Hello,

We teach beginners to fly by video goggles and supply model clubs with training craft. We need an FPV mini quadcopter in size class 150 that a pupil can crash on grass and fly again. We expect to take 250 a year.

Ready to fly, with the propellers in any position, it must fit a case compartment 245 mm square and 115 mm high. It should weigh no more than 550 g and lift at least twice its weight at full throttle. We want 4.8 minutes (0.08 h) of lesson flying on a charge, at an average power of 170 W.

It has to take the packs our clubs already own: four-cell lithium polymer, 14.8 V, 1300 mAh, 45C, 72 x 35 x 30 mm, 148 g, with an XT60 plug. A pupil must be able to change the pack without tools.

It should survive a 100 N knock from above on a motor, the same on the camera lens, a nose-in at 5 m/s and a 50 N pull on the battery plug. We fly only in dry weather, but craft wait in parked cars, without their packs, at up to 60 °C. Clubs do their own repairs with hex keys and a soldering iron.

The picture goes to 5.8 GHz goggles at the licence-free 25 mW, and control is by 2.4 GHz radio. If the control link drops, the motors must stop by themselves.

We understand that you have machine tools, a laser cutter, plastic printers and an electronics bench, and that you buy from moulders, sheet metal shops, foundries, circuit board makers, composite cutters and the model trade.

Regards

---

**Keeping the discs clear of the body**

The propellers settle the layout, so I start there. Two touching 5 inch discs already measure 254 mm, and the compartment is 245 mm. Three inch propellers fit easily, but at equal thrust the power rises as the diameter falls. From 104 mm down to 76 mm that is 37 % more, which turns 170 W into 233 W. The pack holds 1.3 Ah x 14.8 V = 19.2 Wh, of which I use 80 %, or 15.4 Wh. At 233 W that lasts 0.066 h, too short. At 170 W it lasts 0.09 h. I take 4 inch, three-blade propellers, 104 mm over the tips.

A strict 150 mm motor diagonal puts neighbouring motors 106 mm apart and leaves 2 mm between the discs. I space them at 115 mm for 11 mm of air. The diagonal becomes 163 mm, which overshoots the class. The swept square is 115 + 104 = 219 mm.

The usual place for the pack is on top of the frame. The propellers seat 21 mm above the plate and each disc reaches to within 5.5 mm of the centreline, so a pack 30 mm high would stand in their way. A body 49 mm wide on top has the same trouble. Its motors would have to stand at least 2 x (24.5 + 52) = 153 mm apart, and the craft would measure 257 mm. So the plate with the motors goes on top, and pack, camera and boards hang below it in a pod. The craft lands on the pod, which saves legs. The pod is 50 mm high: a 2.5 mm floor, 32 mm for the pack, a 1.5 mm shelf and 14 mm for electronics. With the 10 mm plate and 40.5 mm of motor, hub and nut, the height is 100.5 mm.

**Thrust within what the pack can give**

I estimate 480 g, or 4.7 N, so each rotor hovers at 1.2 N. A bought 1806 outrunner of 2300 rpm/V gives 4.15 mN m per ampere: 0.03 N m at its rated 7 A and 0.05 N m at 12 A. At 12 A I expect 21,000 rpm, so 110 W reaches the propeller. With 60 % of that going into lift, the disc area of 0.0085 m² gives (66² x 2 x 1.2 x 0.0085)^(1/3) = 4.5 N. Hover needs about 0.05 x 1.2 / 4.5 = 0.013 N m, under half the rated torque. A direct drive is therefore enough, and the thrust is left to a ball bearing in the bought motor. The model shows only a plain bore there, so the order must name the bearing.

Left alone, I expect the propeller to draw 15 to 18 A in still air. Four of those ask for at least 60 A, and the pack gives 1.3 x 45 = 58.5 A. Each speed controller therefore limits its motor to 12 A. With 1 A for the electronics the rail carries 49 A, within the pack and the 60 A plug.

A single four-way controller inside the pod would shorten the wiring, but it would shed its heat among the other electronics. I tie four separate controllers under the arms in the open air. Diagonal pairs of rotors turn the same way. The clockwise ones have left-hand nuts, so that drag tightens them.

**A frame that takes the knock**

A carbon plate would be stronger for its weight. It also conducts, so it would shadow the aerials beneath it, and it would need separate posts for boards and pod. At 250 a year a mould for a piece this large does not pay. I print the frame, and the pockets, bosses and locating pegs come with it. PLA softens at about the 60 °C of a parked car, so frame, pod and camera bracket are PETG.

The frame prints top down, with strands running along the arms and the board pocket opening upward. A knock of 100 N acts 37 mm from the section where the arm joins the body. There the arm is 18.6 x 10 mm with softened top edges, a modulus of about 300 mm³, and 3,740 N mm gives 12 MPa in solid material. With a sparse core I estimate 16 MPa, against about 45 MPa for PETG along its strands. A 5 mm arm would see 48 MPa even if solid, and break.

The motor pads are 8 mm thick. Their screws are sunk from below and grip 4.9 mm of plastic, so an M2 x 8 screw with its washer enters the motor by 2.8 mm. Liquid thread lock cracks PETG, so the motor and body screws have a dry nylon patch.

**Where a nose-in goes**

At 5 m/s the pack carries 0.5 x 0.148 x 25 = 1.85 J. If ground, nose and padding give 10 mm together, the mean force is 185 N. I don't want that on the camera or the pod's thin nose. A bulkhead behind the camera stops the pack through a 3 mm foam pad. It belongs to the bracket that holds camera and video transmitter, is screwed to the frame above and stands with two feet in the pod's floor. By levers the feet take about 121 N and the screws 64 N.

The pack slides in at the tail. A hook-and-loop strap passes under it, round the bulkhead and back over the shelf, so it pulls the pack against the pad. The power socket is screwed to a thick block at the pod's tail, where each of its two screws takes 25 N of the 50 N pull.

The pod prints standing on its open tail. The room in the nose then ends in a pitched roof and needs no supports. The price is that the layers stack along the craft, so a belly landing across a stone pulls on their weakest direction. The pack lies right above, and a pierced cell can burn. So a sheet of glass-fibre laminate, 68 x 36 x 0.5 mm, is glued to the floor under the flat of the pack and takes 0.5 mm of its 2 mm of headroom. The strap runs beneath the sheet, in a groove that leaves only 1.2 mm of plastic. Before release the floor must pass drops on a stone with a dummy pack.

**Boards, wires and the order of building**

The power board hangs from four bosses under the plate, with the flight board 5 mm below it on nylon standoffs. Both are 36 mm square with the standard 30.5 mm hole pattern. The lowest screw heads clear the shelf by 1.6 mm. Controller wires enter through four notches in the pod's rim, which also let out the air that enters round the lens. USB is reached through the left wall, and the antenna screws onto a jack in the right wall.

Inserts go in first. The motors are set on the frame and screwed on from below, and controllers and boards follow from the same side. The laminate sheet and the antenna jack go into the open pod, then the bracket with camera and transmitter; there they are wired and the strap is threaded. With the power socket loose, only the transmitter's supply lead joins the two halves, and its slack lets the pod drop 70 mm before the plug must be pulled. Six screws from above close the craft, and two more fix the power socket. Propellers go on last, after the motor directions have been tested.

**Against the brief**

- Size class 150: missed if read strictly; the diagonal is 163 mm. I have to ask the buyer whether that will do, since 150 mm would leave only 2 mm between the discs.
- Compartment: met, 219 x 219 x 100.5 mm in 245 x 245 x 115 mm.
- Mass: 480 g by estimate, to be weighed.
- Thrust: 18 N, or 3.8 times the weight, by estimate. Even 13 N would pass. To be tested.
- Flight time: 0.09 h worked out against 0.08 h, to be flown.
- Clubs' pack, changed without tools: met; it has 1 mm of room a side, a strap and a plug.
- Knock on a motor: 16 MPa estimated in the arm. The motor's 2 mm shaft is the doubt, so to be tested. If it bends, I need a motor with a thicker one.
- Knock on the lens: to be tested. The lower edge of the lens stands about 4 mm proud of the nose, and a hard blow may turn the camera on its two pivot screws. In that case the bracket must get a stop behind the camera.
- Nose-in: to be tested. The whole craft carries 0.5 x 0.48 x 25 = 6 J, or 600 N over the same 10 mm, and how nose, lens and frame share that is still to be worked out. On hard ground the stop is shorter than 10 mm and the force higher. The front propellers reach about 40 mm ahead of the nose and may break first.
- Crash on grass and fly again: not shown until the knocks and drops are done. The buyer has yet to say whether a change of propeller in between is allowed.
- Plug pull: to be tested on the melted-in inserts.
- 60 °C: to be tested, with the pads also checked at full motor heat.
- Dry weather: met; the windows and controllers are open, so rain would get in.
- Repairs: missed in part. Hex keys and an iron do most jobs, but the antenna jack's nut needs an 8 mm spanner, cable ties must be cut and renewed, a new frame means cutting the capacitor's glue, and a new pod needs a laminate sheet glued in. An 8 mm spanner, side cutters, a knife, spare ties and glue should therefore come with each craft. They aren't in the parts list yet, and the need stays open until the buyer agrees to them.
- Video: met, with a 25 mW transmitter at 5.8 GHz. It has no heat sink and should not stand powered on the ground for long. Its temperature there must be measured before release, and a heat sink added if it runs too hot.
- Control: met, with a 2.4 GHz receiver.
- Motor stop on lost link: the receiver has a failsafe; to be tested on every craft.
- 250 a year: none of our own pieces needs a mould; the printing hours are still to be timed.

There is no main switch or main fuse. The pilot disarms by radio and pulls the plug, and each controller has its own 20 A fuse on the power board; the other electronics share one of 2 A there. The model still has the 163 mm diagonal.

design.py (build123d, millimetres) builds the pieces and their assembly, and ends with product, the parts list, where each made piece names the folder of its shop programs. Its other words: bodies: what moves as one, the first standing still; joins: how the copies of a body hold; joints: a tree, each at 0 in the pose drawn; flexible: thin and springy; cables: drawn only; order: each copy with the way it comes from, and how far; show: about six seconds of the product at work; in_place: wound, tied or threaded where it sits; yearly: how many are made in a year; spec: the ratings, loads, sizes and flows of such a product; drives: what moves each axis; balances: it walks, flies, swims or balances. Part 1 of 2:

FILE: design.py
"""FPV mini quadcopter, size class 150, inverted build with the closed battery pod. +x is forward."""
import math

from build123d import *


# Layout
MOTOR_XY = 57.5
ARM = MOTOR_XY * math.sqrt(2)
POD_H, FRAME_T = 50, 10
TOP = POD_H + FRAME_T
HALF_W = 24.5
# corner: (bearing of the arm, hand of the rotor with +1 anticlockwise, way the leads leave, blade angle, nut angle)
CORNERS = {
    "front left": (45, -1, 225, 63, 35),
    "front right": (-45, 1, 225, 74, -81),
    "rear right": (-135, -1, 45, 32, -24),
    "rear left": (135, 1, 45, 42, 50),
}

# Frame
FRAME_PLAN = [(-64.5, 20), (-44, HALF_W), (30, HALF_W), (67.5, 21)]
FRAME_CORNER_R, FRAME_EDGE, FRAME_BLEND, ARMPIT_R = 6, 1, 2.5, 1.5
ARM_ROOT_W, ARM_FLARE, WAIST_R = 18.6, 5, 80
PAD_R, PAD_T, PAD_STEP = 12.4, 8, (69.5, 72.5)
CLIP_RELIEF_D, CLIP_RELIEF_H = 6, 2.2
MOTOR_HOLES = [(8, 0), (0, 6), (-8, 0), (0, -6)]  # 12 x 16 cross of 1806 motors
MOTOR_GRIP, MOTOR_SINK_D, M2_CLEAR, WASHER_T = 4.9, 5.6, 2.4, 0.3
HOLE_PITCH = 30.5  # also the standard square of 36 mm flight boards
POD_SCREWS = [(x, s * HOLE_PITCH / 2) for x in (61, -58.5) for s in (1, -1)]
BRACKET_SCREWS = [(21, s * HOLE_PITCH / 2) for s in (1, -1)]
SINK_D, SINK_GRIP, M25_CLEAR = 5, 3.9, 2.9
BAY_X, BAY_HALF_W, BAY_DEPTH = (-31, 16), 18, 3.6  # board pocket
PLUG_ROOM, STACK_BOSS_D, STACK_BOSS_H = (18, 8), 7.5, 4.8  # for the video supply's plug; the power board's seats
PILOTS, PILOT_D, PILOT_H = [(45.7, 19.7), (-52.2, 18.7)], 4, 2.4  # pegs in the pod's inside corners, 0.3 of play
ESC_L, ESC_W, ESC_T, ESC_AT = 25, 12, 4.5, 54  # in the open air under the arm
ESC_Z = POD_H - ESC_T
TIE_W, TIE_T, TIE_SPAN, TIE_BOW, TIE_HEAD = 2.5, 1, 5.8, 0.8, (4.4, 4, 3.5)
INSERT_L, INSERT_DEPTH, BODY_INSERT_D, STACK_INSERT_D = 4, 5, 3.5, 4
PLAY, LEAD_IN = 0.3, 0.3  # a side, at printed faces

# Pod
POD_REAR = -62
POD_TAIL = [(POD_REAR, 20), (-57, 22.3), (-44, HALF_W)]
# height, the corners of the cheek, x of the tip of the faceted front
NOSE = [(0, [(46, HALF_W), (54.5, 23.6), (59.5, 19.5)], 63.5),
        (36, [(46, HALF_W), (59, 22.8), (63, 19)], 67.5),
        (POD_H, [(46, 24), (63.5, 21.5), (67, 18)], 69.5)]
NOSE_FACETS = 5
WALL, FLOOR, SHELF_T, SHELF_END = 2, 2.5, 1.5, 16
CELL_HALF_W, CELL_H, CELL_END, BAY_END = 18.5, 32, 36, 39  # battery bay
ROOM_TAIL = [(POD_REAR + WALL, 18.7), (POD_TAIL[1][0], 20.2), (POD_TAIL[2][0], HALF_W - WALL)]
SHELF_Z = FLOOR + CELL_H
DECK = SHELF_Z + SHELF_T
VAULT_LOW, VAULT_TOP, VAULT = 42, 47, [(0, 22), (10, 13), (19, 1)]  # pitched roof inside the nose, clear of the bracket's cheeks
WINDOW_AT, WINDOW_AXES = (-4.5, 17.2), (39.5, 13.5)
LENS_HOLE_AXES, LENS_HOLE_Z = (9, 12), 27.5
TAIL_BLOCK = 7.5  # takes the inserts of pod and power socket
WIRE_NOTCH_X, WIRE_NOTCH = 24, (8, 6)  # passes a controller's wires, and the air that enters round the lens
FENCE_X, FENCE_Y, FENCE = (-24, 10), -19, (1.2, 2)  # keeps the coax by the wall
USB_SLOT, USB_RISE = (12, 9), 1.3  # takes the 10.6 x 8.5 body of a micro-USB plug
SMA_AT, SMA_D, SMA_HOLE = (-39, 39.3), 6.35, 6.6  # SMA bulkhead, 1/4-36; the antenna's nut turns clear under the arm's tie
SMA_AF, SMA_THREAD_L, SMA_SLOT = 8, 8, (6.6, 6.5)  # the jack's hexagon comes in by a slot in the shelf

# Battery and plugs
PACK, PACK_X, PACK_R, PACK_EDGE_R = (72, 35, 30), -7, 3, 2
PACK_REAR, PACK_FRONT = PACK_X - PACK[0] / 2, PACK_X + PACK[0] / 2
FLOOR_SHEET = (PACK[0] - 2 * PACK_EDGE_R, 36, 0.5)  # under the flat of the pack, and clear of the strap's turn behind it
PACK_Z = FLOOR + FLOOR_SHEET[2]
FOAM, FOAM_R = (28, 34, 3), 3
STRAP_W, STRAP_T, STRAP_LAP, STRAP_TAB, STRAP_SLOT = 16, 1, 25, 6, (-41.5, -36)
STRAP_WAY, STRAP_ARCH = STRAP_W + 1, 3  # the slot is arched so that it prints without supports
XT60, XT60_PITCH = (16, 15.6, 8), 7.2  # XT60 pair
XT60_FLANGE, XT60_SCREW_PITCH = (2, 34, 15.5), 25  # XT60E-M panel plug
XT60_X, XT60_Z = POD_REAR - XT60_FLANGE[0], POD_H - XT60_FLANGE[2] / 2
XT60_GRIP, XT60_MATE, XT60_PIN_D = 8, 7.5, 3.5
BALANCE_AT, BALANCE_TILT, BALANCE_GRIP = (-70, -12.5, 50.3), 15, (13, 16, 7.5)
XH_PLUG, XH_PITCH = (5.5, 14.8, 4.2), 2.5  # JST-XH, five pins

# Boards
BOARD, BOARD_T, BOARD_R, BOARD_HOLE = 36, 1.6, 2.5, 3.2
STACK_X, SPACER_H, SPACER_AF, SPACER_STUD, SPACER_TAP, STACK_SCREW_L = -2, 5, 5.5, 6, 4, 5
STACK_HOLES = [(sx * HOLE_PITCH / 2, sy * HOLE_PITCH / 2) for sx in (1, -1) for sy in (1, -1)]
BAY_Z = POD_H + BAY_DEPTH
POWER_Z = BAY_Z - STACK_BOSS_H - BOARD_T
FLIGHT_Z = POWER_Z - SPACER_H - BOARD_T
ESC_PAD_X, ESC_PAD_Y, ESC_PAD_PITCH, ESC_PAD_HOLE, BATTERY_PAD_HOLE = 5.4, 15.4, 5.4, 1.75, 3
SIGNAL_PAD_X, SIGNAL_PAD_Y = 8.4, 16
BATTERY_PAD_X, BATTERY_PAD_Y, SOCKET_AT, LINK_Y, RECEIVER_SOCKET_Y, VIDEO_SOCKET_Y = -14.5, 3.5, 14.7, -7.3, 6.5, -5
CAN_D, CAN_L, CAN_AT = 10, 16, (17.5, 5, 46)  # the bulk capacitor lies ahead of the power board
CAN_PAD_X, CAN_PITCH, CAN_PAD_HOLE, CAN_LEG_D = 14.5, 4.8, 1.15, 0.6
RECEIVER, RECEIVER_AT = (19, 11, 3.5), (-37, 14.8)
TRANSMITTER, TRANSMITTER_X, TRANSMITTER_RIB, TRANSMITTER_RIB_Y = (16, 22, 4.5), 46, (2, 1), 8
TAPE = (14, 10, 1)

# Camera and bracket
CAMERA, CAMERA_PIVOT, CAMERA_TILT = (12, 22, 22), (46.5, 24), 10  # case and tilt
LENS_D, LENS_REACH = 16, 22.5
BRACKET_TAPER, BRACKET_END, BRACKET_T, BRACKET_BOSS = (30, 36), 52.5, 3, (7.4, 6)
CHEEK_Y, CHEEK_T, CHEEK_W, CHEEK_PAD_D, CHEEK_PLAY = 12.3, 3, 9, 6, 0.2
BULKHEAD_X, BULKHEAD_T, TENON_L, TENON_H = PACK_FRONT + FOAM[2], 3, 8, 2
BULKHEAD_FRONT = BULKHEAD_X + BULKHEAD_T
TRANSMITTER_REAR, TRANSMITTER_Z = TRANSMITTER_X - TRANSMITTER[0] / 2, POD_H - BRACKET_T - TRANSMITTER_RIB[1] - TRANSMITTER[2]

# Motor, a bought 1806 outrunner: heights from the pad
MOTOR_D, EDGE_BREAK = 23, 0.2
BASE_FLOOR, BASE_RIM_H, BASE_RIM_D = 3, 4.6, 20.4
SHOULDER_D, TUBE_D, TUBE_TOP = 8.6, 7, 13.9
BASE_VENT_D, BASE_VENT_AT, BASE_NOTCH_Z, BASE_NOTCH_W, LEAD_SLOT_W, LEAD_SLOT_AT = 4, 7.8, 2, (6, 12), 5.2, 7.6
LEAD_ANGLE, BASE_VENT_ANGLES = 45, (135, 225, 315)
STATOR_D, STATOR_H, STATOR_Z, TEETH, COIL_RISE = 18, 6, 6, 12, 1.3
MAGNETS, MAGNET_W, MAGNET_H, AIR_GAP = 14, 3.8, 7, 0.25
RING_Z, RING_H, RING_BORE = 5, 8.5, 21.2
SEAM = RING_Z + RING_H
RECESS_D, CAP_ROOF = 19.6, 14.1
CAP_RIM, CAP_BEVEL, COLLAR_D, COLLAR_Z, SEAT_Z = 15.8, 0.6, 14, 17.6, 21
VENTS, VENT_AT, VENT_W, VENT_ARC, SPOKE_W, SCALLOP_Z = 5, 8.6, 3, 26, 3, 14.8
STUD_D, STUD_PITCH, STUD_TOP, STUD_CHAMFER, THREAD_L = 5, 0.8, 33.6, 0.6, 7  # M5 propeller stud
SHAFT_D, SHAFT_END, CLIP_D, CLIP_Z, CLIP_T = 2, -1.6, 4, -0.5, 0.4
LEAD_SECTION, LEAD_Z = (4.8, 2.6), 2.3
INBOARD_BEND, SIDE_BEND = (10, 35), (4, 60)  # radius and angle of the sleeved leads

# Propeller and nut, both bought
HUB_D, HUB_H, HUB_BORE, HUB_EDGE_R, DRAFT = 14.2, 7, 5.1, 1.2, 0.5
HUB_POCKETS, HUB_POCKET_AT, HUB_POCKET_W, HUB_POCKET_ARC, HUB_POCKET_H = 6, 4.8, 1.8, 28, 5.4
BLADES, TRAILING_T = 3, 0.3
# radius, chord, blade angle, thickness, height of mid-chord, sweep; it thickens into the hub
BLADE = [(4, 9.6, 25, 3.6, 3, 0.3), (10, 11.6, 26, 2.5, 3.3, 0.2), (18, 14.4, 24.5, 1.8, 3.4, 0), (28, 16.6, 23, 1.6, 3.4, 0),
         (38, 16.6, 21, 1.4, 3.5, 0), (46, 15.4, 18, 1.2, 3.9, 0), (49.5, 13.8, 16, 1, 4.2, -0.3), (51.5, 10.6, 15, 0.8, 4.1, -1.6)]
# the section's back: share of the chord from the nose, share of the thickness
AEROFOIL = [(0, 0.22), (0.03, 0.52), (0.12, 0.8), (0.3, 1), (0.6, 0.8)]
NUT_FLANGE = (5.5, 1.1)
NUT_PROFILE = [(4.5, 1.1), (2.4, 11), (0.9, 12.5)]
NUT_FLANK_R, NUT_NOSE_R = 36, 2
NUT_THREAD_L, NUT_RELIEF_D, NUT_RELIEF_H = 7.2, 7, 0.6  # full thread, 1.6 deeper than the stud reaches
TOMMY_D, TOMMY_Z = 2.4, 9.4

# Antenna
STEM_D, BOOT_D, DOME_D = 4, 7, 30  # the stem is a hand-formable coax, bent no tighter than R10
STEM = [(SMA_AT[0], -45, SMA_AT[1]), (-39.5, -52, 37.5), (-39.5, -56.5, 32), (-41, -56, 21.5), (-48.5, -50.5, 15), (-55.5, -44.5, 13.5), (-65, -41.5, 16.5)]
DOME_AXIS = (-0.75, 0.2, 0.6)

# Wires
PHASE_D, PHASE_BEND, SLEEVE_D, SLEEVE_L, SLEEVE_ARC = 1.3, 4, 2.4, 7.5, 60

UP = (Align.CENTER, Align.CENTER, Align.MIN)
DOWN = (Align.CENTER, Align.CENTER, Align.MAX)
SOCKET_SCREWS = [Pos(POD_REAR, s * XT60_SCREW_PITCH / 2, XT60_Z) * Rot(0, -90, 0) for s in (1, -1)]


def sin(a):
    return math.sin(math.radians(a))


def cos(a):
    return math.cos(math.radians(a))


def both_sides(half):
    """A plan outline from its left half, listed from tail to nose."""
    return [(x, -y) for x, y in half] + half[::-1]


def level(z):
    return Plane.XY.offset(z)


def motor_at(corner):
    bearing = CORNERS[corner][0]
    return ARM * cos(bearing), ARM * sin(bearing)


def turned(points):
    """A half section in the XZ plane, for revolving about z."""
    with BuildSketch(Plane.XZ) as section:
        Polygon(*points, align=None)
    return section.sketch


def kidneys(z, count, radius, width, arc):
    """A ring of curved slots at height z."""
    with BuildSketch(level(z)) as ring:
        for k in range(count):
            with BuildLine(mode=Mode.PRIVATE) as line:
                CenterArc((0, 0), radius, 360 * k / count - arc / 2, arc)
            SlotArc(line.wire(), width)
    return ring.sketch


def tie_band(grow):
    """The loop of a cable tie through the arm and round the controller, grown by some play."""
    with BuildSketch(Plane.YZ.offset(ESC_AT)) as band:
        with BuildLine():
            side = [(TIE_SPAN / 2, TOP), (ESC_W / 2, POD_H), (ESC_W / 2, ESC_Z)]
            Polyline(*side, *[(-y, z) for y, z in side[::-1]])
            ThreePointArc((-TIE_SPAN / 2, TOP), (0, TOP + TIE_BOW), side[0])
        inside = make_face()
        offset(amount=TIE_T + grow)
        add(offset(inside, amount=-grow, mode=Mode.PRIVATE) if grow else inside, mode=Mode.SUBTRACT)
    return band.sketch


def insert_hole(d, depth):
    """The hole of a heat-set insert, with its lead-in, down from z = 0."""
    with BuildPart() as hole:
        revolve(turned([(0, 0), (d / 2 + LEAD_IN, 0), (d / 2, -LEAD_IN), (d / 2, -depth), (0, -depth)]), Axis.Z)
    return hole.part


def nose_facets(corner, tip):
    """The corners between the facets of the pod's front, from right to left."""
    x, y = corner
    return [(tip - (tip - x) * k * k, y * k) for k in (2 * n / NOSE_FACETS - 1 for n in range(1, NOSE_FACETS))]


# ---------------------------------------------------------------- printed pieces

def arm_outline():
    """One arm along x: parallel to its waist, then widening into the round pad."""
    flank = (ARM - PAD_R * sin(ARM_FLARE), PAD_R * cos(ARM_FLARE))
    waist = flank[0] - (flank[1] - ARM_ROOT_W / 2) * cos(ARM_FLARE) / sin(ARM_FLARE)
    with BuildSketch() as arm:
        with BuildLine():
            side = [(0, ARM_ROOT_W / 2), (waist, ARM_ROOT_W / 2), flank]
            Polyline(*side[::-1], *[(x, -y) for x, y in side])
            ThreePointArc((flank[0], -flank[1]), (ARM + PAD_R, 0), flank)
        make_face()
        fillet(arm.vertices().group_by(Axis.X)[1], WAIST_R)
    return arm.sketch


def make_frame():
    bearings, arm, hole = [c[0] for c in CORNERS.values()], arm_outline(), insert_hole(STACK_INSERT_D, INSERT_DEPTH)
    with BuildPart() as frame:
        with BuildSketch(level(POD_H)) as plan:
            Polygon(*both_sides(FRAME_PLAN), align=None)
            corners = plan.vertices().group_by(Axis.X)
            fillet(corners[0] + corners[-1] + corners[1], FRAME_CORNER_R)
            with PolarLocations(0, 4, 45):
                add(arm)
            fillet([v for v in plan.vertices() if abs(v.X) < 39 and abs(abs(v.Y) - HALF_W) < 1], ARMPIT_R)
        extrude(amount=FRAME_T)
        chamfer(frame.edges().group_by(Axis.Z)[-1], FRAME_EDGE)
        fillet(frame.edges().filter_by_position(Axis.Z, TOP - FRAME_EDGE - 0.01, TOP - FRAME_EDGE + 0.01), FRAME_BLEND)
        # thinner motor pads and tie slots
        for bearing in bearings:
            with BuildSketch(Plane.XZ.rotated((0, 0, bearing))):
                Polygon((PAD_STEP[0], POD_H), (ARM + 2 * PAD_R, POD_H), (ARM + 2 * PAD_R, TOP - PAD_T), (PAD_STEP[1], TOP - PAD_T), align=None)
            extrude(amount=PAD_R + 1, both=True, mode=Mode.SUBTRACT)
            extrude(Rot(0, 0, bearing) * tie_band(PLAY), amount=TIE_W / 2 + PLAY, both=True, mode=Mode.SUBTRACT)
        # board pocket with four bosses, and the capacitor's saddle
        with BuildSketch(level(POD_H)):
            with Locations((sum(BAY_X) / 2, 0)):
                RectangleRounded(BAY_X[1] - BAY_X[0], 2 * BAY_HALF_W, 4)
            with Locations((BAY_X[1], VIDEO_SOCKET_Y)):
                RectangleRounded(*PLUG_ROOM, 2)
        extrude(amount=BAY_DEPTH, mode=Mode.SUBTRACT)
        with Locations(CAN_AT):
            Cylinder(CAN_D / 2 + 0.1, 2 * CAN_L + 2, rotation=(0, 90, 0), mode=Mode.SUBTRACT)
        with Locations(*[(STACK_X + x, y, POWER_Z + BOARD_T) for x, y in STACK_HOLES]):
            Cylinder(STACK_BOSS_D / 2, STACK_BOSS_H, align=UP)
            add(hole, rotation=(180, 0, 0), mode=Mode.SUBTRACT)
        # pegs that centre the pod
        with Locations(*[(x, y, POD_H) for x, y in both_sides(PILOTS)]):
            Cylinder(PILOT_D / 2, PILOT_H, align=DOWN)
        chamfer(frame.edges().group_by(Axis.Z)[0], 2 * LEAD_IN)
        # motor seats
        with Locations(*[(*motor_at(c), TOP) for c in CORNERS]):
            Cylinder(CLIP_RELIEF_D / 2, CLIP_RELIEF_H, align=DOWN, mode=Mode.SUBTRACT)
            with Locations(*MOTOR_HOLES):
                Cylinder(M2_CLEAR / 2, FRAME_T, align=DOWN, mode=Mode.SUBTRACT)
                with Locations((0, 0, -MOTOR_GRIP)):
                    Cylinder(MOTOR_SINK_D / 2, FRAME_T, align=DOWN, mode=Mode.SUBTRACT)
        # sunk screws for pod and camera bracket
        with Locations(*[(x, y, TOP) for x, y in POD_SCREWS + BRACKET_SCREWS]):
            CounterBoreHole(M25_CLEAR / 2, SINK_D / 2, FRAME_T - SINK_GRIP)
    return frame.part


def make_pod():
    inner = HALF_W - WALL
    hole, socket_hole = insert_hole(BODY_INSERT_D, INSERT_DEPTH), insert_hole(BODY_INSERT_D, TAIL_BLOCK)
    with BuildPart() as pod:
        for z, cheek, tip in NOSE:
            left = POD_TAIL + [FRAME_PLAN[2]] + cheek
            with BuildSketch(level(z)):
                Polygon(*[(x, -y) for x, y in left], *nose_facets(left[-1], tip), *left[::-1], align=None)
        loft(ruled=True)
        # camera room, vaulted so that the nose prints without supports
        for z, x in ((FLOOR, VAULT_LOW), (POD_H, VAULT_TOP)):
            with BuildSketch(level(z)):
                Polygon(*both_sides([(BAY_END - 1, inner), *[(x + dx, y) for dx, y in VAULT]]), align=None)
        loft(ruled=True, mode=Mode.SUBTRACT)
        # battery bay, open at the tail
        with BuildSketch(level(FLOOR)):
            Polygon(*both_sides([(POD_REAR, CELL_HALF_W), (CELL_END, CELL_HALF_W), (CELL_END, inner), (BAY_END, inner)]), align=None)
        extrude(amount=CELL_H, mode=Mode.SUBTRACT)
        # room for the electronics, over the shelf
        with BuildSketch(level(DECK)):
            Polygon(*both_sides(ROOM_TAIL + [(BAY_END, inner)]), align=None)
        extrude(amount=POD_H, mode=Mode.SUBTRACT)
        with BuildSketch(level(SHELF_Z)):
            Polygon(*both_sides([(SHELF_END, CELL_HALF_W), (CELL_END, CELL_HALF_W), (CELL_END, inner), (BAY_END, inner)]), align=None)
        extrude(amount=SHELF_T, mode=Mode.SUBTRACT)
        with BuildSketch(Plane.XZ.offset(-FENCE_Y)):
            with Locations((sum(FENCE_X) / 2, DECK)):
                Trapezoid(FENCE_X[1] - FENCE_X[0], FENCE[1], 40, align=(Align.CENTER, Align.MIN))
        extrude(amount=FENCE[0] / 2, both=True)
        # the strap's groove in the floor and its slot in the shelf; mortises for the bracket's feet
        with BuildSketch(Plane.XZ):
            end, low = BULKHEAD_FRONT + STRAP_T + PLAY, FLOOR - STRAP_T - PLAY
            Polygon((POD_REAR, low), (end, low), (end + 2 * STRAP_T, FLOOR), (POD_REAR, FLOOR), align=None)
        extrude(amount=STRAP_WAY / 2, both=True, mode=Mode.SUBTRACT)
        with BuildSketch(level(SHELF_Z)):
            Polygon(*both_sides([(STRAP_SLOT[0], STRAP_WAY / 2), (STRAP_SLOT[1], STRAP_WAY / 2), (STRAP_SLOT[1] + STRAP_ARCH, STRAP_WAY / 2 - STRAP_ARCH)]), align=None)
        extrude(amount=SHELF_T, mode=Mode.SUBTRACT)
        with Locations(*both_sides([(BULKHEAD_X + TENON_L / 2, CHEEK_Y + CHEEK_T / 2)])):
            Box(TENON_L + 2 * PLAY, CHEEK_T + 2 * PLAY, FLOOR, align=UP, mode=Mode.SUBTRACT)
        # tail block with the power socket's notch, and the inserts' holes
        with Locations((POD_REAR, 0, DECK)):
            Box(TAIL_BLOCK, 2 * POD_TAIL[0][1], POD_H - DECK, align=(Align.MIN, Align.CENTER, Align.MIN))
        with Locations((POD_REAR, 0, XT60_Z - XT60[2] / 2 - PLAY)):
            Box(TAIL_BLOCK, XT60[1] + 2 * PLAY, POD_H, align=(Align.MIN, Align.CENTER, Align.MIN), mode=Mode.SUBTRACT)
        with Locations(*SOCKET_SCREWS):
            add(socket_hole, mode=Mode.SUBTRACT)
        with Locations(*[(x, y, POD_H) for x, y in POD_SCREWS]):
            add(hole, mode=Mode.SUBTRACT)
        # a notch in the rim under each arm
        with BuildSketch(Plane.XZ):
            with Locations((WIRE_NOTCH_X, POD_H), (-WIRE_NOTCH_X, POD_H)):
                Trapezoid(WIRE_NOTCH[0] + 2 * WIRE_NOTCH[1], WIRE_NOTCH[1], 45, rotation=180, align=(Align.CENTER, Align.MIN))
        extrude(amount=HALF_W + 1, both=True, mode=Mode.SUBTRACT)
        # a groove that keeps the antenna jack's hexagon from turning, and the slot that leads to it
        with BuildSketch(Plane.XZ.offset(CELL_HALF_W)):
            with Locations(SMA_AT):
                RegularPolygon(SMA_AF / 2 + PLAY, 6, major_radius=False)
        extrude(amount=inner - CELL_HALF_W, mode=Mode.SUBTRACT)
        with Locations((SMA_AT[0], -CELL_HALF_W, SHELF_Z)):
            Box(*SMA_SLOT, SHELF_T, align=(Align.CENTER, Align.MIN, Align.MIN), mode=Mode.SUBTRACT)
        # side windows, lens hole, antenna hole, USB slot
        with BuildSketch(Plane.XZ):
            with Locations(WINDOW_AT):
                Ellipse(*WINDOW_AXES)
        extrude(amount=HALF_W + 1, both=True, mode=Mode.SUBTRACT)
        with BuildSketch(Plane.YZ.offset(VAULT_TOP)):
            with Locations((0, LENS_HOLE_Z)):
                Ellipse(*LENS_HOLE_AXES)
        extrude(amount=NOSE[-1][2] - VAULT_TOP + 1, mode=Mode.SUBTRACT)
        with BuildSketch(Plane.XZ):
            with Locations(SMA_AT):
                Circle(SMA_HOLE / 2)
        extrude(amount=HALF_W + 1, mode=Mode.SUBTRACT)
        with BuildSketch(Plane.XZ):
            with Locations((STACK_X, FLIGHT_Z + BOARD_T + USB_RISE)):
                RectangleRounded(*USB_SLOT, 2.5)
        extrude(amount=-HALF_W - 1, mode=Mode.SUBTRACT)
    return pod.part


def make_camera_bracket():
    """Holds camera and transmitter, and its bulkhead stops the pack. It stands in the pod's floor and is screwed to the frame"""
    outer, side, under = CHEEK_Y + CHEEK_T, HOLE_PITCH / 2 + BRACKET_BOSS[0] / 2, POD_H - BRACKET_T
    (x, z), rear, hole = CAMERA_PIVOT, BRACKET_SCREWS[0][0], insert_hole(BODY_INSERT_D, BRACKET_BOSS[1])
    with BuildPart() as bracket:
        with BuildSketch(level(POD_H)):
            Polygon(*both_sides([(rear, side), (BRACKET_TAPER[0], side), (BRACKET_TAPER[1], outer), (BRACKET_END, outer)]), align=None)
            with Locations((rear, 0)):
                RectangleRounded(2 * (TRANSMITTER_REAR - rear), 2 * CHEEK_Y, 3, mode=Mode.SUBTRACT)
        extrude(amount=-BRACKET_T)
        with Locations(*[(*at, POD_H) for at in BRACKET_SCREWS]):
            Cylinder(BRACKET_BOSS[0] / 2, BRACKET_BOSS[1], align=DOWN)
        # cheeks, each with a rib back to its boss and a foot in the pod's floor
        with BuildSketch(Plane.XZ.offset(CHEEK_Y), Plane.XZ.offset(-outer)):
            toe, sole = BULKHEAD_X + TENON_L, FLOOR - TENON_H
            Polygon((BULKHEAD_X + LEAD_IN, sole), (toe - LEAD_IN, sole), (toe, sole + LEAD_IN), (toe, FLOOR + PLAY), (x + CHEEK_W / 2, z), (BRACKET_END, under),
                    (rear, under), (rear, POD_H - BRACKET_BOSS[1]), (rear + BRACKET_BOSS[0] / 2, POD_H - BRACKET_BOSS[1]), (BULKHEAD_X, DECK),
                    (BULKHEAD_X, sole + LEAD_IN), align=None)
        extrude(amount=CHEEK_T)
        # bulkhead, notched for the strap
        with BuildSketch(Plane.YZ.offset(BULKHEAD_X)):
            edge = CELL_HALF_W - PLAY
            half = [(edge, FLOOR + PLAY), (edge, DECK - (edge - outer)), (outer, DECK), (CHEEK_Y, DECK + CHEEK_Y - STRAP_WAY / 2), (STRAP_WAY / 2, DECK)]
            Polygon(*half, *[(-y, h) for y, h in half[::-1]], align=None)
        extrude(amount=BULKHEAD_T)
        # pads at the camera's pivots
        rise = CHEEK_Y - CAMERA[1] / 2 - CHEEK_PLAY
        with Locations(*[Pos(x, s * CHEEK_Y, z) * Rot(90 * s, 0, 0) for s in (1, -1)]):
            Cone(CHEEK_PAD_D / 2 + rise, CHEEK_PAD_D / 2, rise, align=UP)
        with Locations((x, 0, z)):
            Cylinder(M2_CLEAR / 2, 2 * outer, rotation=(90, 0, 0), mode=Mode.SUBTRACT)
        # ribs that hold the transmitter off the plate, and the groove of its tie
        with Locations(*[(TRANSMITTER_REAR, s * TRANSMITTER_RIB_Y, under) for s in (1, -1)]):
            Box(BRACKET_END - TRANSMITTER_REAR, *TRANSMITTER_RIB, align=(Align.MIN, Align.CENTER, Align.MAX))
        with Locations((TRANSMITTER_X, 0, POD_H)):
            Box(TRANSMITTER[0], TIE_W + 2 * PLAY, TIE_T + PLAY, align=DOWN, mode=Mode.SUBTRACT)
        with Locations(*[(*at, POD_H) for at in BRACKET_SCREWS]):
            add(hole, mode=Mode.SUBTRACT)
    return bracket.part


def make_battery_pad():
    """Closed-cell EVA foam of 60 kg/m3 on the bulkhead, under the pack's whole front"""
    with BuildPart() as pad:
        with BuildSketch():
            RectangleRounded(FOAM[0], FOAM[1], FOAM_R)
        extrude(amount=FOAM[2])
    return pad.part


def make_floor_sheet():
    """Glass-fibre laminate between the pod's floor and the pack, over the strap's groove"""
    with BuildPart() as sheet:
        with BuildSketch():
            RectangleRounded(FLOOR_SHEET[0], FLOOR_SHEET[1], PACK_R)
        extrude(amount=FLOOR_SHEET[2])
    return sheet.part


def make_battery_strap():
    """Runs under the pack, round the bulkhead, back over the shelf and down through its slot. Its ends lap behind the pack"""
    shoulder = PACK_Z + PACK[2] - 0.8
    with BuildPart() as strap:
        with BuildSketch(Plane.XZ) as band:
            Polygon((PACK_REAR, FLOOR), (BULKHEAD_FRONT, FLOOR), (BULKHEAD_FRONT, DECK), (STRAP_SLOT[1], DECK), (PACK_REAR, shoulder), align=None)
            inside = fillet(band.vertices().group_by(Axis.X)[0], PACK_EDGE_R)
            offset(amount=STRAP_T)
            add(inside, mode=Mode.SUBTRACT)
            with Locations((PACK_REAR - STRAP_T, FLOOR + PACK_EDGE_R)):
                Rectangle(STRAP_T, STRAP_LAP, align=(Align.MAX, Align.MIN))
            with Locations((PACK_REAR - STRAP_T, FLOOR + PACK_EDGE_R + STRAP_LAP)):
                Rectangle(STRAP_T, STRAP_TAB, rotation=45, align=(Align.MAX, Align.MIN))
        extrude(amount=STRAP_W / 2, both=True)
    return strap.part



def make_motor_base():
    r, tube, bore = MOTOR_D / 2, TUBE_D / 2, SHAFT_D / 2 + 0.03
    with BuildPart() as base:
        revolve(turned([(bore, 0), (r - EDGE_BREAK, 0), (r, EDGE_BREAK), (r, BASE_RIM_H), (SHOULDER_D / 2, BASE_RIM_H),
                        (SHOULDER_D / 2, STATOR_Z), (tube, STATOR_Z), (tube, TUBE_TOP), (bore, TUBE_TOP)]), Axis.Z)
        # trough under the windings
        with BuildSketch(level(BASE_FLOOR)):
            Circle(BASE_RIM_D / 2)
            Circle(SHOULDER_D / 2, mode=Mode.SUBTRACT)
        extrude(amount=BASE_RIM_H, mode=Mode.SUBTRACT)
        # three vents, each with a scoop in the rim that lets the air in, and the slot for the leads
        with BuildSketch():
            with Locations(*[Rot(0, 0, a) * Pos(BASE_VENT_AT, 0) for a in BASE_VENT_ANGLES]):
                Circle(BASE_VENT_D / 2)
            with Locations(Rot(0, 0, LEAD_ANGLE)):
                SlotCenterPoint((r, 0), (LEAD_SLOT_AT, 0), LEAD_SLOT_W)
        extrude(amount=BASE_RIM_H, mode=Mode.SUBTRACT)
        for angle in BASE_VENT_ANGLES:
            with BuildSketch(Plane.YZ.rotated((0, 0, angle)).offset(LEAD_SLOT_AT)):
                low, high = (w / 2 for w in BASE_NOTCH_W)
                Polygon((-low, BASE_NOTCH_Z), (low, BASE_NOTCH_Z), (high, BASE_RIM_H), (-high, BASE_RIM_H), align=None)
            extrude(amount=r, mode=Mode.SUBTRACT)
        with Locations(*MOTOR_HOLES):
            Cylinder(1, BASE_FLOOR, align=UP, mode=Mode.SUBTRACT)
    return base.part


def make_bell_cap():
    """Vented cap with raised spokes and the propeller's collar and stud; the stud's thread is right- or left-handed."""
    r, stud = MOTOR_D / 2, STUD_D / 2
    with BuildPart() as cap:
        revolve(turned([(RECESS_D / 2, SEAM), (r, SEAM), (r, CAP_RIM), (r - CAP_BEVEL, CAP_RIM + CAP_BEVEL), (COLLAR_D / 2, COLLAR_Z),
                        (COLLAR_D / 2, SEAT_Z - EDGE_BREAK), (COLLAR_D / 2 - EDGE_BREAK, SEAT_Z), (stud, SEAT_Z), (stud, STUD_TOP - STUD_CHAMFER),
                        (stud - STUD_CHAMFER, STUD_TOP), (0, STUD_TOP), (0, CAP_ROOF), (RECESS_D / 2, CAP_ROOF)]), Axis.Z)
        with BuildSketch(level(SCALLOP_Z)):
            Circle(r + 1)
            Circle(COLLAR_D / 2, mode=Mode.SUBTRACT)
            with PolarLocations(r, VENTS, 180 / VENTS):
                Rectangle(r, SPOKE_W, mode=Mode.SUBTRACT)
        extrude(amount=COLLAR_Z - SCALLOP_Z, mode=Mode.SUBTRACT)
        extrude(kidneys(SEAM, VENTS, VENT_AT, VENT_W, VENT_ARC), amount=COLLAR_Z - SEAM, mode=Mode.SUBTRACT)
    return cap.part


def make_rotor_ring():
    """The steel ring with its magnets, north and south in turn."""
    with BuildPart() as ring:
        revolve(turned([(RING_BORE / 2, RING_Z), (MOTOR_D / 2, RING_Z), (MOTOR_D / 2, SEAM - EDGE_BREAK), (MOTOR_D / 2 - EDGE_BREAK, SEAM),
                        (RING_BORE / 2, SEAM)]), Axis.Z)
        with BuildSketch(level(STATOR_Z + STATOR_H / 2)):
            with PolarLocations(STATOR_D / 2 + AIR_GAP, MAGNETS):
                Rectangle(1.5, MAGNET_W, align=(Align.MIN, Align.CENTER))
        extrude(amount=MAGNET_H / 2, both=True)
    return ring.part


def make_motor_shaft():
    """With the clip that holds the bell on, under the base."""
    with BuildPart() as shaft:
        with Locations((0, 0, SHAFT_END)):
            Cylinder(SHAFT_D / 2, CAP_ROOF - SHAFT_END, align=UP)
        with Locations((0, 0, CLIP_Z)):
            Cylinder(CLIP_D / 2, CLIP_T, align=UP)
    return shaft.part


def make_stator():
    with BuildPart() as stator:
        with BuildSketch(level(STATOR_Z)):
            Circle(STATOR_D / 2)
            Circle(STATOR_D / 2 - 0.7, mode=Mode.SUBTRACT)
            with PolarLocations(STATOR_D / 2, TEETH, 180 / TEETH):
                Rectangle(3, 1.1, mode=Mode.SUBTRACT)
            with PolarLocations(6.5, TEETH):
                Rectangle(4.2, 1.2)
            Circle(4.7)
            Circle(TUBE_D / 2, mode=Mode.SUBTRACT)
        extrude(amount=STATOR_H)
    return stator.part


def make_winding():
    """Twelve coils and the ring of links under them."""
    with BuildPart() as coil:
        for x, width in ((5, 2.3), (8, 3.6)):
            with BuildSketch(Plane.YZ.offset(x)):
                with Locations((0, STATOR_Z + STATOR_H / 2)):
                    RectangleRounded(width, STATOR_H + 2 * COIL_RISE, 1)
        loft(ruled=True)
        with Locations((6.5, 0, STATOR_Z)):
            Box(5, 1.2, STATOR_H, align=UP, mode=Mode.SUBTRACT)
    with BuildPart() as winding:
        with PolarLocations(0, TEETH):
            add(coil.part)
        with BuildSketch(level(STATOR_Z - COIL_RISE - 0.4)):
            Circle(6.6)
            Circle(5.4, mode=Mode.SUBTRACT)
        extrude(amount=1)
    return winding.part


def lead_end(sideways):
    """Where the sleeved leads end, and their heading; x points out of the motor."""
    radius, angle = SIDE_BEND if sideways else INBOARD_BEND
    aside = Vector(0, 0, -1) if sideways else Vector(0, -1, 0)
    return (Vector(MOTOR_D / 2 + radius * sin(angle), 0, LEAD_Z) + aside * radius * (1 - cos(angle)),
            Vector(cos(angle), 0, 0) + aside * sin(angle))


def make_motor_lead(sideways):
    """The three phase leads in their black sleeve."""
    start, knee = (6, 0, LEAD_Z), (MOTOR_D / 2, 0, LEAD_Z)
    with BuildPart() as lead:
        with BuildLine():
            Line(start, knee)
            TangentArc(knee, lead_end(sideways)[0], tangent=(1, 0, 0))
        with BuildSketch(Plane(start, x_dir=(0, 1, 0), z_dir=(1, 0, 0))):
            SlotOverall(*LEAD_SECTION)
        sweep()
        with Locations((6.3, 0, LEAD_Z)):
            Box(1.2, 2, STATOR_Z - COIL_RISE - 0.4 - LEAD_Z, align=UP)
    return lead.part


# ---------------------------------------------------------------- propeller and nut

def blade_point(station, hand, back, up):
    """A point of a blade's section as (y, z): a share of the chord back from its nose, and a height over its flat face."""
    _, chord, angle, _, height, sweep_y = station
    ahead = (0.5 - back) * chord
    return hand * (sweep_y + ahead * cos(angle) - up * sin(angle)), height + ahead * sin(angle) + up * cos(angle)


def make_blade(hand):
    """Flat underneath, thickest at three tenths of the chord, with a round nose and a thin trailing edge."""
    with BuildPart() as blade:
        for station in BLADE:
            chin, heel, tail = (blade_point(station, hand, *at) for at in ((0.04, -TRAILING_T / 2), (1, -TRAILING_T / 2), (1, TRAILING_T / 2)))
            back = [blade_point(station, hand, share, high * station[3] - TRAILING_T / 2) for share, high in AEROFOIL]
            with BuildSketch(Plane.YZ.offset(station[0])):
                with BuildLine():
                    Spline(chin, *back, tail)
                    Polyline(tail, heel, chin)
                make_face()
        loft()
    return blade.part


def make_propeller(hand):
    """4 inch, three blades, 3.6 inch of pitch at three quarters of the radius; hand +1 lifts when it turns anticlockwise."""
    lean = HUB_H * sin(DRAFT)
    blade = make_blade(hand)
    with BuildPart() as propeller:
        revolve(turned([(HUB_BORE / 2 + lean, 0), (HUB_D / 2, 0), (HUB_D / 2 - lean, HUB_H), (HUB_BORE / 2, HUB_H)]), Axis.Z)
        fillet(propeller.edges().group_by(Axis.Z)[-1].sort_by(SortBy.RADIUS)[-1], HUB_EDGE_R)
        with PolarLocations(0, BLADES):
            add(blade)
        extrude(kidneys(0, HUB_POCKETS, HUB_POCKET_AT, HUB_POCKET_W, HUB_POCKET_ARC), amount=HUB_POCKET_H, taper=1, mode=Mode.SUBTRACT)
    return propeller.part


def make_bullet_nut():
    """Tapped M5, right- or left-handed, with a hole for a tommy bar."""
    (flange, flange_h), (foot, waist, tip) = NUT_FLANGE, NUT_PROFILE
    with BuildPart() as nut:
        with BuildSketch(Plane.XZ):
            with BuildLine():
                Polyline(tip, (0, tip[1]), (0, NUT_THREAD_L), (STUD_D / 2, NUT_THREAD_L), (STUD_D / 2, NUT_RELIEF_H), (NUT_RELIEF_D / 2, NUT_RELIEF_H), (NUT_RELIEF_D / 2, 0),
                         (flange, 0), (flange, flange_h - LEAD_IN), (flange - LEAD_IN, flange_h), foot)
                RadiusArc(foot, waist, -NUT_FLANK_R)
                RadiusArc(waist, tip, -NUT_NOSE_R)
            make_face()
        revolve(axis=Axis.Z)
        with Locations((0, 0, TOMMY_Z)):
            Cylinder(TOMMY_D / 2, 2 * flange, rotation=(0, 90, 0), mode=Mode.SUBTRACT)
    return nut.part


# ---------------------------------------------------------------- electrics

def make_flight_board():
    with BuildPart() as board:
        with BuildSketch():
            RectangleRounded(BOARD, BOARD, BOARD_R)
            with Locations(*STACK_HOLES):
                Circle(BOARD_HOLE / 2, mode=Mode.SUBTRACT)
        extrude(amount=BOARD_T)
    return board.part


def make_power_board():
    """The same outline, with holes for the heavy wires and the capacitor's legs."""
    blank = make_flight_board()
    with BuildPart() as board:
        add(blank)
        with Locations((BATTERY_PAD_X, BATTERY_PAD_Y)):
            with GridLocations(0, XT60_PITCH, 1, 2):
                Hole(BATTERY_PAD_HOLE / 2)
        with GridLocations(ESC_PAD_PITCH, 2 * ESC_PAD_Y, 4, 2):
            Hole(ESC_PAD_HOLE / 2)
        with Locations((CAN_PAD_X, CAN_AT[1])):
            with GridLocations(0, CAN_PITCH, 1, 2):
                Hole(CAN_PAD_HOLE / 2)
    return board.part


def make_capacitor():
    """A radial can along x, its legs bent up against the front of their holes in the power board."""
    pad = STACK_X + CAN_PAD_X + (CAN_PAD_HOLE - CAN_LEG_D) / 2 - CAN_AT[0]
    with BuildPart() as can:
        with BuildSketch(Plane.YZ):
            Circle(CAN_D / 2)
        extrude(amount=CAN_L)
        fillet(can.edges().filter_by(GeomType.CIRCLE), 0.6)
        for y in (CAN_PITCH / 2, -CAN_PITCH / 2):
            with BuildLine():
                FilletPolyline((0, y, 0), (pad, y, 0), (pad, y, POWER_Z + BOARD_T + 0.5 - CAN_AT[2]), radius=0.8)
            with BuildSketch(Plane.YZ):
                with Locations((y, 0)):
                    Circle(CAN_LEG_D / 2)
            sweep()
    return can.part


def make_block(size, radius):
    """A sleeved module or a pad, standing on z = 0."""
    with BuildPart() as block:
        with BuildSketch():
            RectangleRounded(size[0], size[1], radius)
        extrude(amount=size[2])
    return block.part


def make_speed_controller():
    with BuildPart() as esc:
        Box(ESC_L, ESC_W, ESC_T, align=UP)
        fillet(esc.edges().filter_by(Axis.X), 1)
    return esc.part


def make_cable_tie():
    with BuildPart() as tie:
        extrude(tie_band(0), amount=TIE_W / 2, both=True)
        with Locations((ESC_AT, -ESC_W / 2, POD_H - PLAY)):
            Box(*TIE_HEAD, align=(Align.CENTER, Align.MAX, Align.MAX))
    return tie.part


def make_transmitter_tie():
    """Round the transmitter and the bracket's plate."""
    with BuildPart() as tie:
        with BuildSketch(Plane.XZ):
            with Locations((TRANSMITTER_X, TRANSMITTER_Z)):
                inside = Rectangle(TRANSMITTER[0], POD_H - TIE_T - PLAY - TRANSMITTER_Z, align=(Align.CENTER, Align.MIN))
            offset(amount=TIE_T)
            add(inside, mode=Mode.SUBTRACT)
        extrude(amount=TIE_W / 2, both=True)
        with Locations((TRANSMITTER_X - TIE_HEAD[0], 0, TRANSMITTER_Z)):
            Box(*TIE_HEAD, align=DOWN)
    return tie.part


def make_shrink_sleeve():
    """Covers the solder joint of a phase lead where it turns under the arm."""
    with BuildPart() as sleeve:
        with BuildLine():
            Line((SLEEVE_L, 0), (0, 0))
            JernArc((0, 0), (-1, 0), PHASE_BEND, -SLEEVE_ARC)
        with BuildSketch(Plane.YZ.offset(SLEEVE_L)):
            Circle(SLEEVE_D / 2)
            Circle(PHASE_D / 2 + 0.1, mode=Mode.SUBTRACT)
        sweep()
    return sleeve.part


def make_receiver():
    with BuildPart() as receiver:
        Box(*RECEIVER, align=UP)
        with BuildLine():  # aerial
            FilletPolyline((-6, 4.7, 0.5), (-6, 4.7, -6), (22, 4.7, -6), radius=3)
        with BuildSketch(level(0.5)):
            with Locations((-6, 4.7)):
                Circle(0.5)
        sweep()
    return receiver.part


def make_transmitter():
    with BuildPart() as transmitter:
        with Locations((0, 0, TRANSMITTER[2])):
            Box(TRANSMITTER[0], TRANSMITTER[1], 2, align=DOWN)
        Box(TRANSMITTER[0] - 3, TRANSMITTER[1] - 6, TRANSMITTER[2], align=UP)  # screening can
    return transmitter.part


def make_camera():
    """Looks along +x; the origin lies between its two M2 pivot holes."""
    with BuildPart() as camera:
        Box(*CAMERA)
        fillet(camera.edges().filter_by(Axis.X), 2.5)
        with BuildSketch():
            x = CAMERA[0] / 2
            Polygon((x, 0), (LENS_REACH - 1.6, 0), (LENS_REACH - 1.6, 4), (LENS_REACH, LENS_D / 2 - 1.2), (LENS_REACH, LENS_D / 2 - 0.4), (LENS_REACH - 0.4, LENS_D / 2),
                    (LENS_REACH - 5, LENS_D / 2), (LENS_REACH - 5, 6), (x + 6, 6), (x + 6, 7.5), (x, 7.5), align=None)
        revolve(axis=Axis.X)
        with Locations(Plane.XZ.offset(CAMERA[1] / 2), Plane.ZX.offset(CAMERA[1] / 2)):
            Hole(1, 4.5)
    return camera.part


def make_lens():
    with BuildPart() as lens:
        with BuildSketch():
            with BuildLine():
                Polyline((LENS_REACH - 0.6, 0), (LENS_REACH - 1.6, 0), (LENS_REACH - 1.6, 4))
                TangentArc((LENS_REACH - 0.6, 0), (LENS_REACH - 1.6, 4), tangent=(0, 1))
            make_face()
        revolve(axis=Axis.X)
    return lens.part


def make_battery():
    with BuildPart() as pack:
        with Locations((PACK_X, 0, PACK_Z)):
            Box(*PACK, align=UP)
        fillet(pack.edges().filter_by(Axis.Z), PACK_R)
        rims = pack.edges().group_by(Axis.Z)
        fillet(rims[0] + rims[-1], PACK_EDGE_R)
    return pack.part


def make_balance_plug():
    """JST-XH plug of five pins in a clip-on grip; it points along -x."""
    (length, width, height), end = BALANCE_GRIP, (Align.MAX, Align.CENTER, Align.CENTER)
    with BuildPart() as plug:
        Box(length, width, height, align=end)
        fillet(plug.edges().filter_by(Axis.X), 1)
        with Locations((5 - length, 0, height / 2)):
            Box(5, 11, 2, mode=Mode.SUBTRACT)
        with Locations((-length, 0, 0)):
            Box(*XH_PLUG, align=end)
        with BuildSketch(Plane.YZ):
            with GridLocations(XH_PITCH, 0, 5, 1):
                Circle(0.65)
        extrude(amount=-length - XH_PLUG[0], mode=Mode.SUBTRACT)
    return plug.part


def xt60_outline(inset):
    """The keyed section of an XT60 plug, across x."""
    w, h, key = XT60[1] / 2 - inset, XT60[2] / 2 - inset, 2.2
    with BuildSketch(Plane.YZ) as outline:
        Polygon((-w, -h), (w - key, -h), (w, key - h), (w, h - key), (w - key, h), (-w, h), align=None)
    return outline.sketch


def xt60_pins(d):
    with BuildSketch(Plane.YZ.offset(XT60_MATE)) as pins:
        with GridLocations(XT60_PITCH, 0, 2, 1):
            Circle(d / 2)
    return pins.sketch


def make_xt60_male():
    """Panel plug; its mouth and the outside of its flange lie at x = 0."""
    with BuildPart() as plug:
        with BuildSketch(Plane.YZ):
            RectangleRounded(*XT60_FLANGE[1:], 4)
            with GridLocations(XT60_SCREW_PITCH, 0, 2, 1):
                Circle(M25_CLEAR / 2, mode=Mode.SUBTRACT)
        extrude(amount=XT60_FLANGE[0])
        extrude(xt60_outline(0), amount=XT60[0])
        extrude(xt60_outline(0.8), amount=XT60_MATE, mode=Mode.SUBTRACT)
        extrude(xt60_pins(XT60_PIN_D + 0.04), amount=1 - XT60_MATE)
    return plug.part


def make_xt60_female():
    with BuildPart() as plug:
        extrude(xt60_outline(0), amount=-XT60_GRIP)
        extrude(xt60_outline(0.9), amount=XT60_MATE - 0.2)
        extrude(xt60_pins(XT60_PIN_D), amount=-XT60_MATE, mode=Mode.SUBTRACT)
    return plug.part


def make_antenna_jack():
    """SMA bulkhead jack; z = 0 bears on the inside of the wall."""
    with BuildPart() as jack:
        with BuildSketch():
            RegularPolygon(SMA_AF / 2, 6, major_radius=False)
        extrude(amount=-2)
        Cylinder(SMA_D / 2, SMA_THREAD_L, align=UP)
        Cylinder(1.8, 7, align=DOWN)
    return jack.part


def make_sma_nut(height, depth):
    with BuildPart() as nut:
        with BuildSketch():
            RegularPolygon(SMA_AF / 2, 6, major_radius=False)
        extrude(amount=height)
        Cylinder(SMA_D / 2, depth, align=UP, mode=Mode.SUBTRACT)
    return nut.part


def make_antenna_boot():
    with BuildPart() as boot:
        length = -STEM[0][1] - HALF_W - 8.5
        revolve(turned([(0, 0), (BOOT_D / 2, 0), (BOOT_D / 2, length - 4), (STEM_D / 2 + 0.8, length), (0, length)]), Axis.Z)
    return boot.part


def make_antenna_stem():
    with BuildPart() as stem:
        with BuildLine():
            Spline(*STEM, tangents=((0, -1, 0), DOME_AXIS), tangent_scalars=(1, 1))
        with BuildSketch(Plane(STEM[0], z_dir=(0, -1, 0))):
            Circle(STEM_D / 2)
        sweep()
    return stem.part


def make_antenna_cap():
    """Mushroom cap over the lobes, on z = 0 at the end of the stem."""
    r = DOME_D / 2
    with BuildPart() as cap:
        with BuildSketch(Plane.XZ):
            with BuildLine():
                Polyline((0, 18), (0, 0), (3, 0), (3, 3))
                TangentArc((3, 3), (8, 9), tangent=(0, 1))
                Polyline((8, 9), (r - 1, 10), (r, 11), (r, 14.5))
                TangentArc((r, 14.5), (r - 2.5, 17), tangent=(0, 1))
                Line((r - 2.5, 17), (0, 18))
            make_face()
        revolve(axis=Axis.Z)
    return cap.part


# ---------------------------------------------------------------- fasteners

def make_screw(d, length, head_d, head_h, key):
    with BuildPart() as screw:
        Cylinder(d / 2, length, align=DOWN)
        Cylinder(head_d / 2, head_h, align=UP)
        with BuildSketch(level(head_h)):
            RegularPolygon(key / 2, 6, major_radius=False)
        extrude(amount=-0.55 * head_h, mode=Mode.SUBTRACT)
    return screw.part


def make_washer():
    with BuildPart() as washer:
        Cylinder(2.5, WASHER_T, align=UP)
        Hole(1.1)
    return washer.part


def make_spacer():
    """Hexagon standoff, M3: tapped from below, with a stud on top."""
    with BuildPart() as spacer:
        with BuildSketch():
            RegularPolygon(SPACER_AF / 2, 6, major_radius=False)
        extrude(amount=SPACER_H)
        Cylinder(1.5, SPACER_H + SPACER_STUD, align=UP)
        Cylinder(1.5, SPACER_TAP, align=UP, mode=Mode.SUBTRACT)
    return spacer.part


def make_insert(d):
    with BuildPart() as insert:
        Cylinder(d / 2 + 0.5, INSERT_L, align=DOWN)
        Hole(d / 2)
    return insert.part


# ---------------------------------------------------------------- wiring

def bend(a, b, c, radius):
    """Where a wire from a over b to c enters and leaves its bend, with its headings there."""
    u, v = (b - a).normalized(), (c - b).normalized()
    reach = radius * math.tan(math.radians(u.get_angle(v) / 2))
    return (b - u * reach, u), (b + v * reach, v)

def wire(d, colour, corners, radius=None):
    """A cable of the airframe along straight runs with round bends."""
    p = [Vector(c) for c in corners]
    marks = [(p[0], (p[1] - p[0]).normalized())]
    for trio in zip(p, p[1:], p[2:]):
        marks += bend(*trio, radius or 3.1 * d)
    marks.append((p[-1], (p[-1] - p[-2]).normalized()))
    return {"d": d, "finish": f"{colour} rubber", "through": [["airframe", list(at), list(way)] for at, way in marks]}


def on_arm(corner, points):
    """Points given along, across and above an arm."""
    return [Vector(p).rotate(Axis.Z, CORNERS[corner][0]) for p in points]


def leads_sideways(corner):
    return (CORNERS[corner][2] - CORNERS[corner][0]) % 180 != 0


def phase_route(corner, k):
    """Corners of phase lead k (-1, 0, 1) from the sleeve to the controller, and the three that place its shrink sleeve."""
    end, way = lead_end(leads_sideways(corner))
    low = POD_H - 2.6
    if leads_sideways(corner):
        r, t, z, under = ARM + 1.5 * k, -end.X, TOP + end.Z, POD_H - 1
        p = on_arm(corner, [(r, t, z), (r + 0.5 * k, t - 1, z - 1.7), (ARM + 3.8 * k, t - 0.8, under), (ARM - 8 + 2.2 * k, 3 * k, under), (ESC_AT + ESC_L / 2, 3 * k, under)])
        return p, (p[3], p[2], p[1])
    r, t, z = ARM - end.X + 1.5 * k * -way.Y, -end.Y + 1.5 * k * way.X, TOP + LEAD_Z
    cross, edge = 59.9 + 2.9 * k, 12.6
    p = on_arm(corner, [(r, t, z), (cross, t + (r - cross) * -way.Y / way.X, z), (cross, edge, z), (cross, edge, low), (cross, ESC_W / 2, low)])
    return p, (p[2], p[3], p[4])


def sleeve_place(corner, k):
    a, b, c = phase_route(corner, k)[1]
    (at, u), (_, v) = bend(a, b, c, PHASE_BEND)
    return Plane(at, x_dir=-u, z_dir=v.cross(u)).location


def controller_wires(corner):
    """Supply pair and signal pair of one speed controller: through the notch in the pod's rim and along its wall, one over the other."""
    sx, sy = (math.copysign(1, v) for v in motor_at(corner))
    start, lane, low, high = (ESC_AT - ESC_L / 2) * cos(45), 20.3, POWER_Z - 1, POD_H - 1.1
    place = lambda points: [(sx * x, sy * y, z) for x, y, z in points]
    near, far, signal = (sx * STACK_X + x for x in (ESC_PAD_X + ESC_PAD_PITCH / 2, ESC_PAD_X - ESC_PAD_PITCH / 2, SIGNAL_PAD_X))
    deck, outer = FLIGHT_Z + BOARD_T + 0.6, lane + 1.5
    return [wire(1.7, "red", place([(start, start, ESC_Z + 1.2), (lane, lane, low), (near + 2, lane, low), (near, ESC_PAD_Y, low)])),
            wire(1.7, "black", place([(start, start, high), (lane, lane, high), (near + 2, lane, high), (far + 1.5, outer - 0.4, low), (far, ESC_PAD_Y, low)])),
            wire(1.1, "white", place([(start - 1.3, start + 1.3, ESC_Z + 0.6), (lane + 0.3, outer + 0.6, ESC_Z - 0.5), (lane - 3, lane + 0.7, deck + 1), (signal + 1.5, lane, deck), (signal, SIGNAL_PAD_Y, deck)]))]


def body_wires():
    rear, front = STACK_X - BOARD / 2, STACK_X + BOARD / 2
    power, flight = POWER_Z + BOARD_T + 1.5, FLIGHT_Z + BOARD_T + 1.5
    plug_end, pad, pack_y = XT60_X - XT60_GRIP, STACK_X + BATTERY_PAD_X, 13
    rx_z, vtx_z, on_shelf = POD_H - TAPE[2] - RECEIVER[2], TRANSMITTER_Z + TRANSMITTER[2] - 1, DECK + 0.7
    wires = []
    for colour, side in (("red", -1), ("black", 1)):
        y, z = side * XT60_PITCH / 2, 18 + 3 * side
        wires.append(wire(3.4, colour, [(PACK_REAR, pack_y, z), (plug_end - 11.5, pack_y, z), (plug_end - 11.5, y, XT60_Z), (plug_end, y, XT60_Z)]))
        wires.append(wire(3.4, colour, [(XT60_X + XT60[0], y, XT60_Z), (-43, y, XT60_Z), (-25, y + BATTERY_PAD_Y, power + 0.3), (pad, y + BATTERY_PAD_Y, power + 0.3)]))
    ahead = Vector(cos(BALANCE_TILT), 0, -sin(BALANCE_TILT))
    for k, colour in enumerate(("red", "black", "black", "black", "black"), -2):
        pin, y = Vector(BALANCE_AT) + Vector(0, k * XH_PITCH, 0), 1.3 * k - pack_y
        knee = pin + ahead * 2.9
        wires.append(wire(1.2, colour, [(PACK_REAR, y, 27), (knee.X, y, 27), (knee.X, y, XT60_Z), knee, pin - ahead * (BALANCE_GRIP[0] + 2)]))
    # two slack turns let the pod drop 70 mm before the transmitter's plug is pulled from the power board
    slack = [(x, -1.3 * (k + 1) - n / 3 + 0.3, z) for k in (1, 2) for n, (x, z) in enumerate(((31, 48), (31, 39), (19, 39), (19, 48)))]
    return wires + [
        wire(1, "grey", [(rear, LINK_Y, power), (rear - 5, LINK_Y, power), (rear - 5, LINK_Y, flight), (rear, LINK_Y, flight)]),
        wire(1, "grey", [(*RECEIVER_AT, rx_z), (-34, 11, 40), (-27, RECEIVER_SOCKET_Y, flight - 0.5), (rear, RECEIVER_SOCKET_Y, flight)]),
        wire(1, "red", [(front, VIDEO_SOCKET_Y, power), (front + 3, VIDEO_SOCKET_Y, power), (front + 9, -2.3, 48), *slack, (31, -6.5, 48), (34, -6.5, vtx_z), (TRANSMITTER_REAR, -6.5, vtx_z)]),
        wire(1, "yellow", [(TRANSMITTER_X - 5, 5, TRANSMITTER_Z), (37.4, 5, 36), (37.4, 5, 31), (39.6, 5, 29)]),
        wire(1.2, "black", [(TRANSMITTER_REAR, -9.5, vtx_z), (32, -9.5, vtx_z), (24, -9.5, 38.5), (18, FENCE_Y - 2, on_shelf), (-27, FENCE_Y - 2, on_shelf),
                            (-30, -11, SMA_AT[1]), (SMA_AT[0], -11, SMA_AT[1]), (SMA_AT[0], WALL - HALF_W + 7, SMA_AT[1])]),
    ]


# ---------------------------------------------------------------- assembly

def motor_place(corner, angle):
    return Pos(*motor_at(corner), TOP) * Rot(0, 0, angle)


FLIP = Rot(180, 0, 0)
BASES = [motor_place(c, v[2] - LEAD_ANGLE) for c, v in CORNERS.items()]
ROTORS = [motor_place(c, v[3]) for c, v in CORNERS.items()]
NUTS = [motor_place(c, v[4]) * Pos(0, 0, SEAT_Z + HUB_H) for c, v in CORNERS.items()]
ARMS = [Rot(0, 0, v[0]) for v in CORNERS.values()]
CAMERA_PLACE = Pos(CAMERA_PIVOT[0], 0, CAMERA_PIVOT[1]) * Rot(0, -CAMERA_TILT, 0)
CHEEK_FACES = [Pos(CAMERA_PIVOT[0], s * (CHEEK_Y + CHEEK_T), CAMERA_PIVOT[1]) * Rot(-90 * s, 0, 0) for s in (1, -1)]
SMA_PLACE = Pos(SMA_AT[0], WALL - HALF_W, SMA_AT[1]) * Rot(90, 0, 0)
XT60_PLACE = Pos(XT60_X, 0, XT60_Z)

if __name__ == "__main__":
    base, stator, winding = make_motor_base(), make_stator(), make_winding()
    cap, ring, shaft, nut = make_bell_cap(), make_rotor_ring(), make_motor_shaft(), make_bullet_nut()
    inboard_lead, side_lead, sleeve = make_motor_lead(False), make_motor_lead(True), make_shrink_sleeve()
    clockwise, anticlockwise = make_propeller(-1), make_propeller(1)
    esc, tie, spacer, tape = make_speed_controller(), make_cable_tie(), make_spacer(), make_block(TAPE, 0.5)
    m2_screw, body_screw, stack_screw = make_screw(2, 8, 3.8, 2, 1.5), make_screw(2.5, 8, 4.5, 2.5, 2), make_screw(3, STACK_SCREW_L, 5.5, 3, 2.5)
    washer, small_insert, stack_insert = make_washer(), make_insert(2.5), make_insert(3)
    assembly = Compound(children=[
        Location() * make_frame(),  # Frame-1
        Location() * make_pod(),  # Pod-1
        Location() * make_camera_bracket(),  # Camera bracket-1
        *[p * base for p in BASES],  # Motor base
        *[p * stator for p in BASES],  # Stator
        *[p * winding for p in BASES],  # Stator winding
        *[p * Rot(0, 0, LEAD_ANGLE) * inboard_lead for p in BASES[::2]],  # Inboard motor lead
        *[p * Rot(0, 0, LEAD_ANGLE) * side_lead for p in BASES[1::2]],  # Side motor lead
        *[p * cap for p in ROTORS[::2]],  # Bell cap LH
        *[p * cap for p in ROTORS[1::2]],  # Bell cap RH
        *[p * ring for p in ROTORS],  # Rotor ring
        *[p * shaft for p in ROTORS],  # Motor shaft
        *[p * Pos(0, 0, SEAT_Z) * clockwise for p in ROTORS[::2]],  # Propeller CW
        *[p * Pos(0, 0, SEAT_Z) * anticlockwise for p in ROTORS[1::2]],  # Propeller CCW
        *[p * nut for p in NUTS[::2]],  # Bullet nut LH
        *[p * nut for p in NUTS[1::2]],  # Bullet nut RH
        *[p * Pos(x, y, -MOTOR_GRIP - WASHER_T) * washer for p in BASES for x, y in MOTOR_HOLES],  # Motor washer
        *[p * Pos(x, y, -MOTOR_GRIP - WASHER_T) * FLIP * m2_screw for p in BASES for x, y in MOTOR_HOLES],  # Motor screw with nylon patch
        *[p * Pos(ESC_AT, 0, ESC_Z) * esc for p in ARMS],  # Speed controller
        *[p * tie for p in ARMS],  # Cable tie
        *[sleeve_place(c, k) * sleeve for c in CORNERS for k in (-1, 0, 1)],  # Shrink sleeve
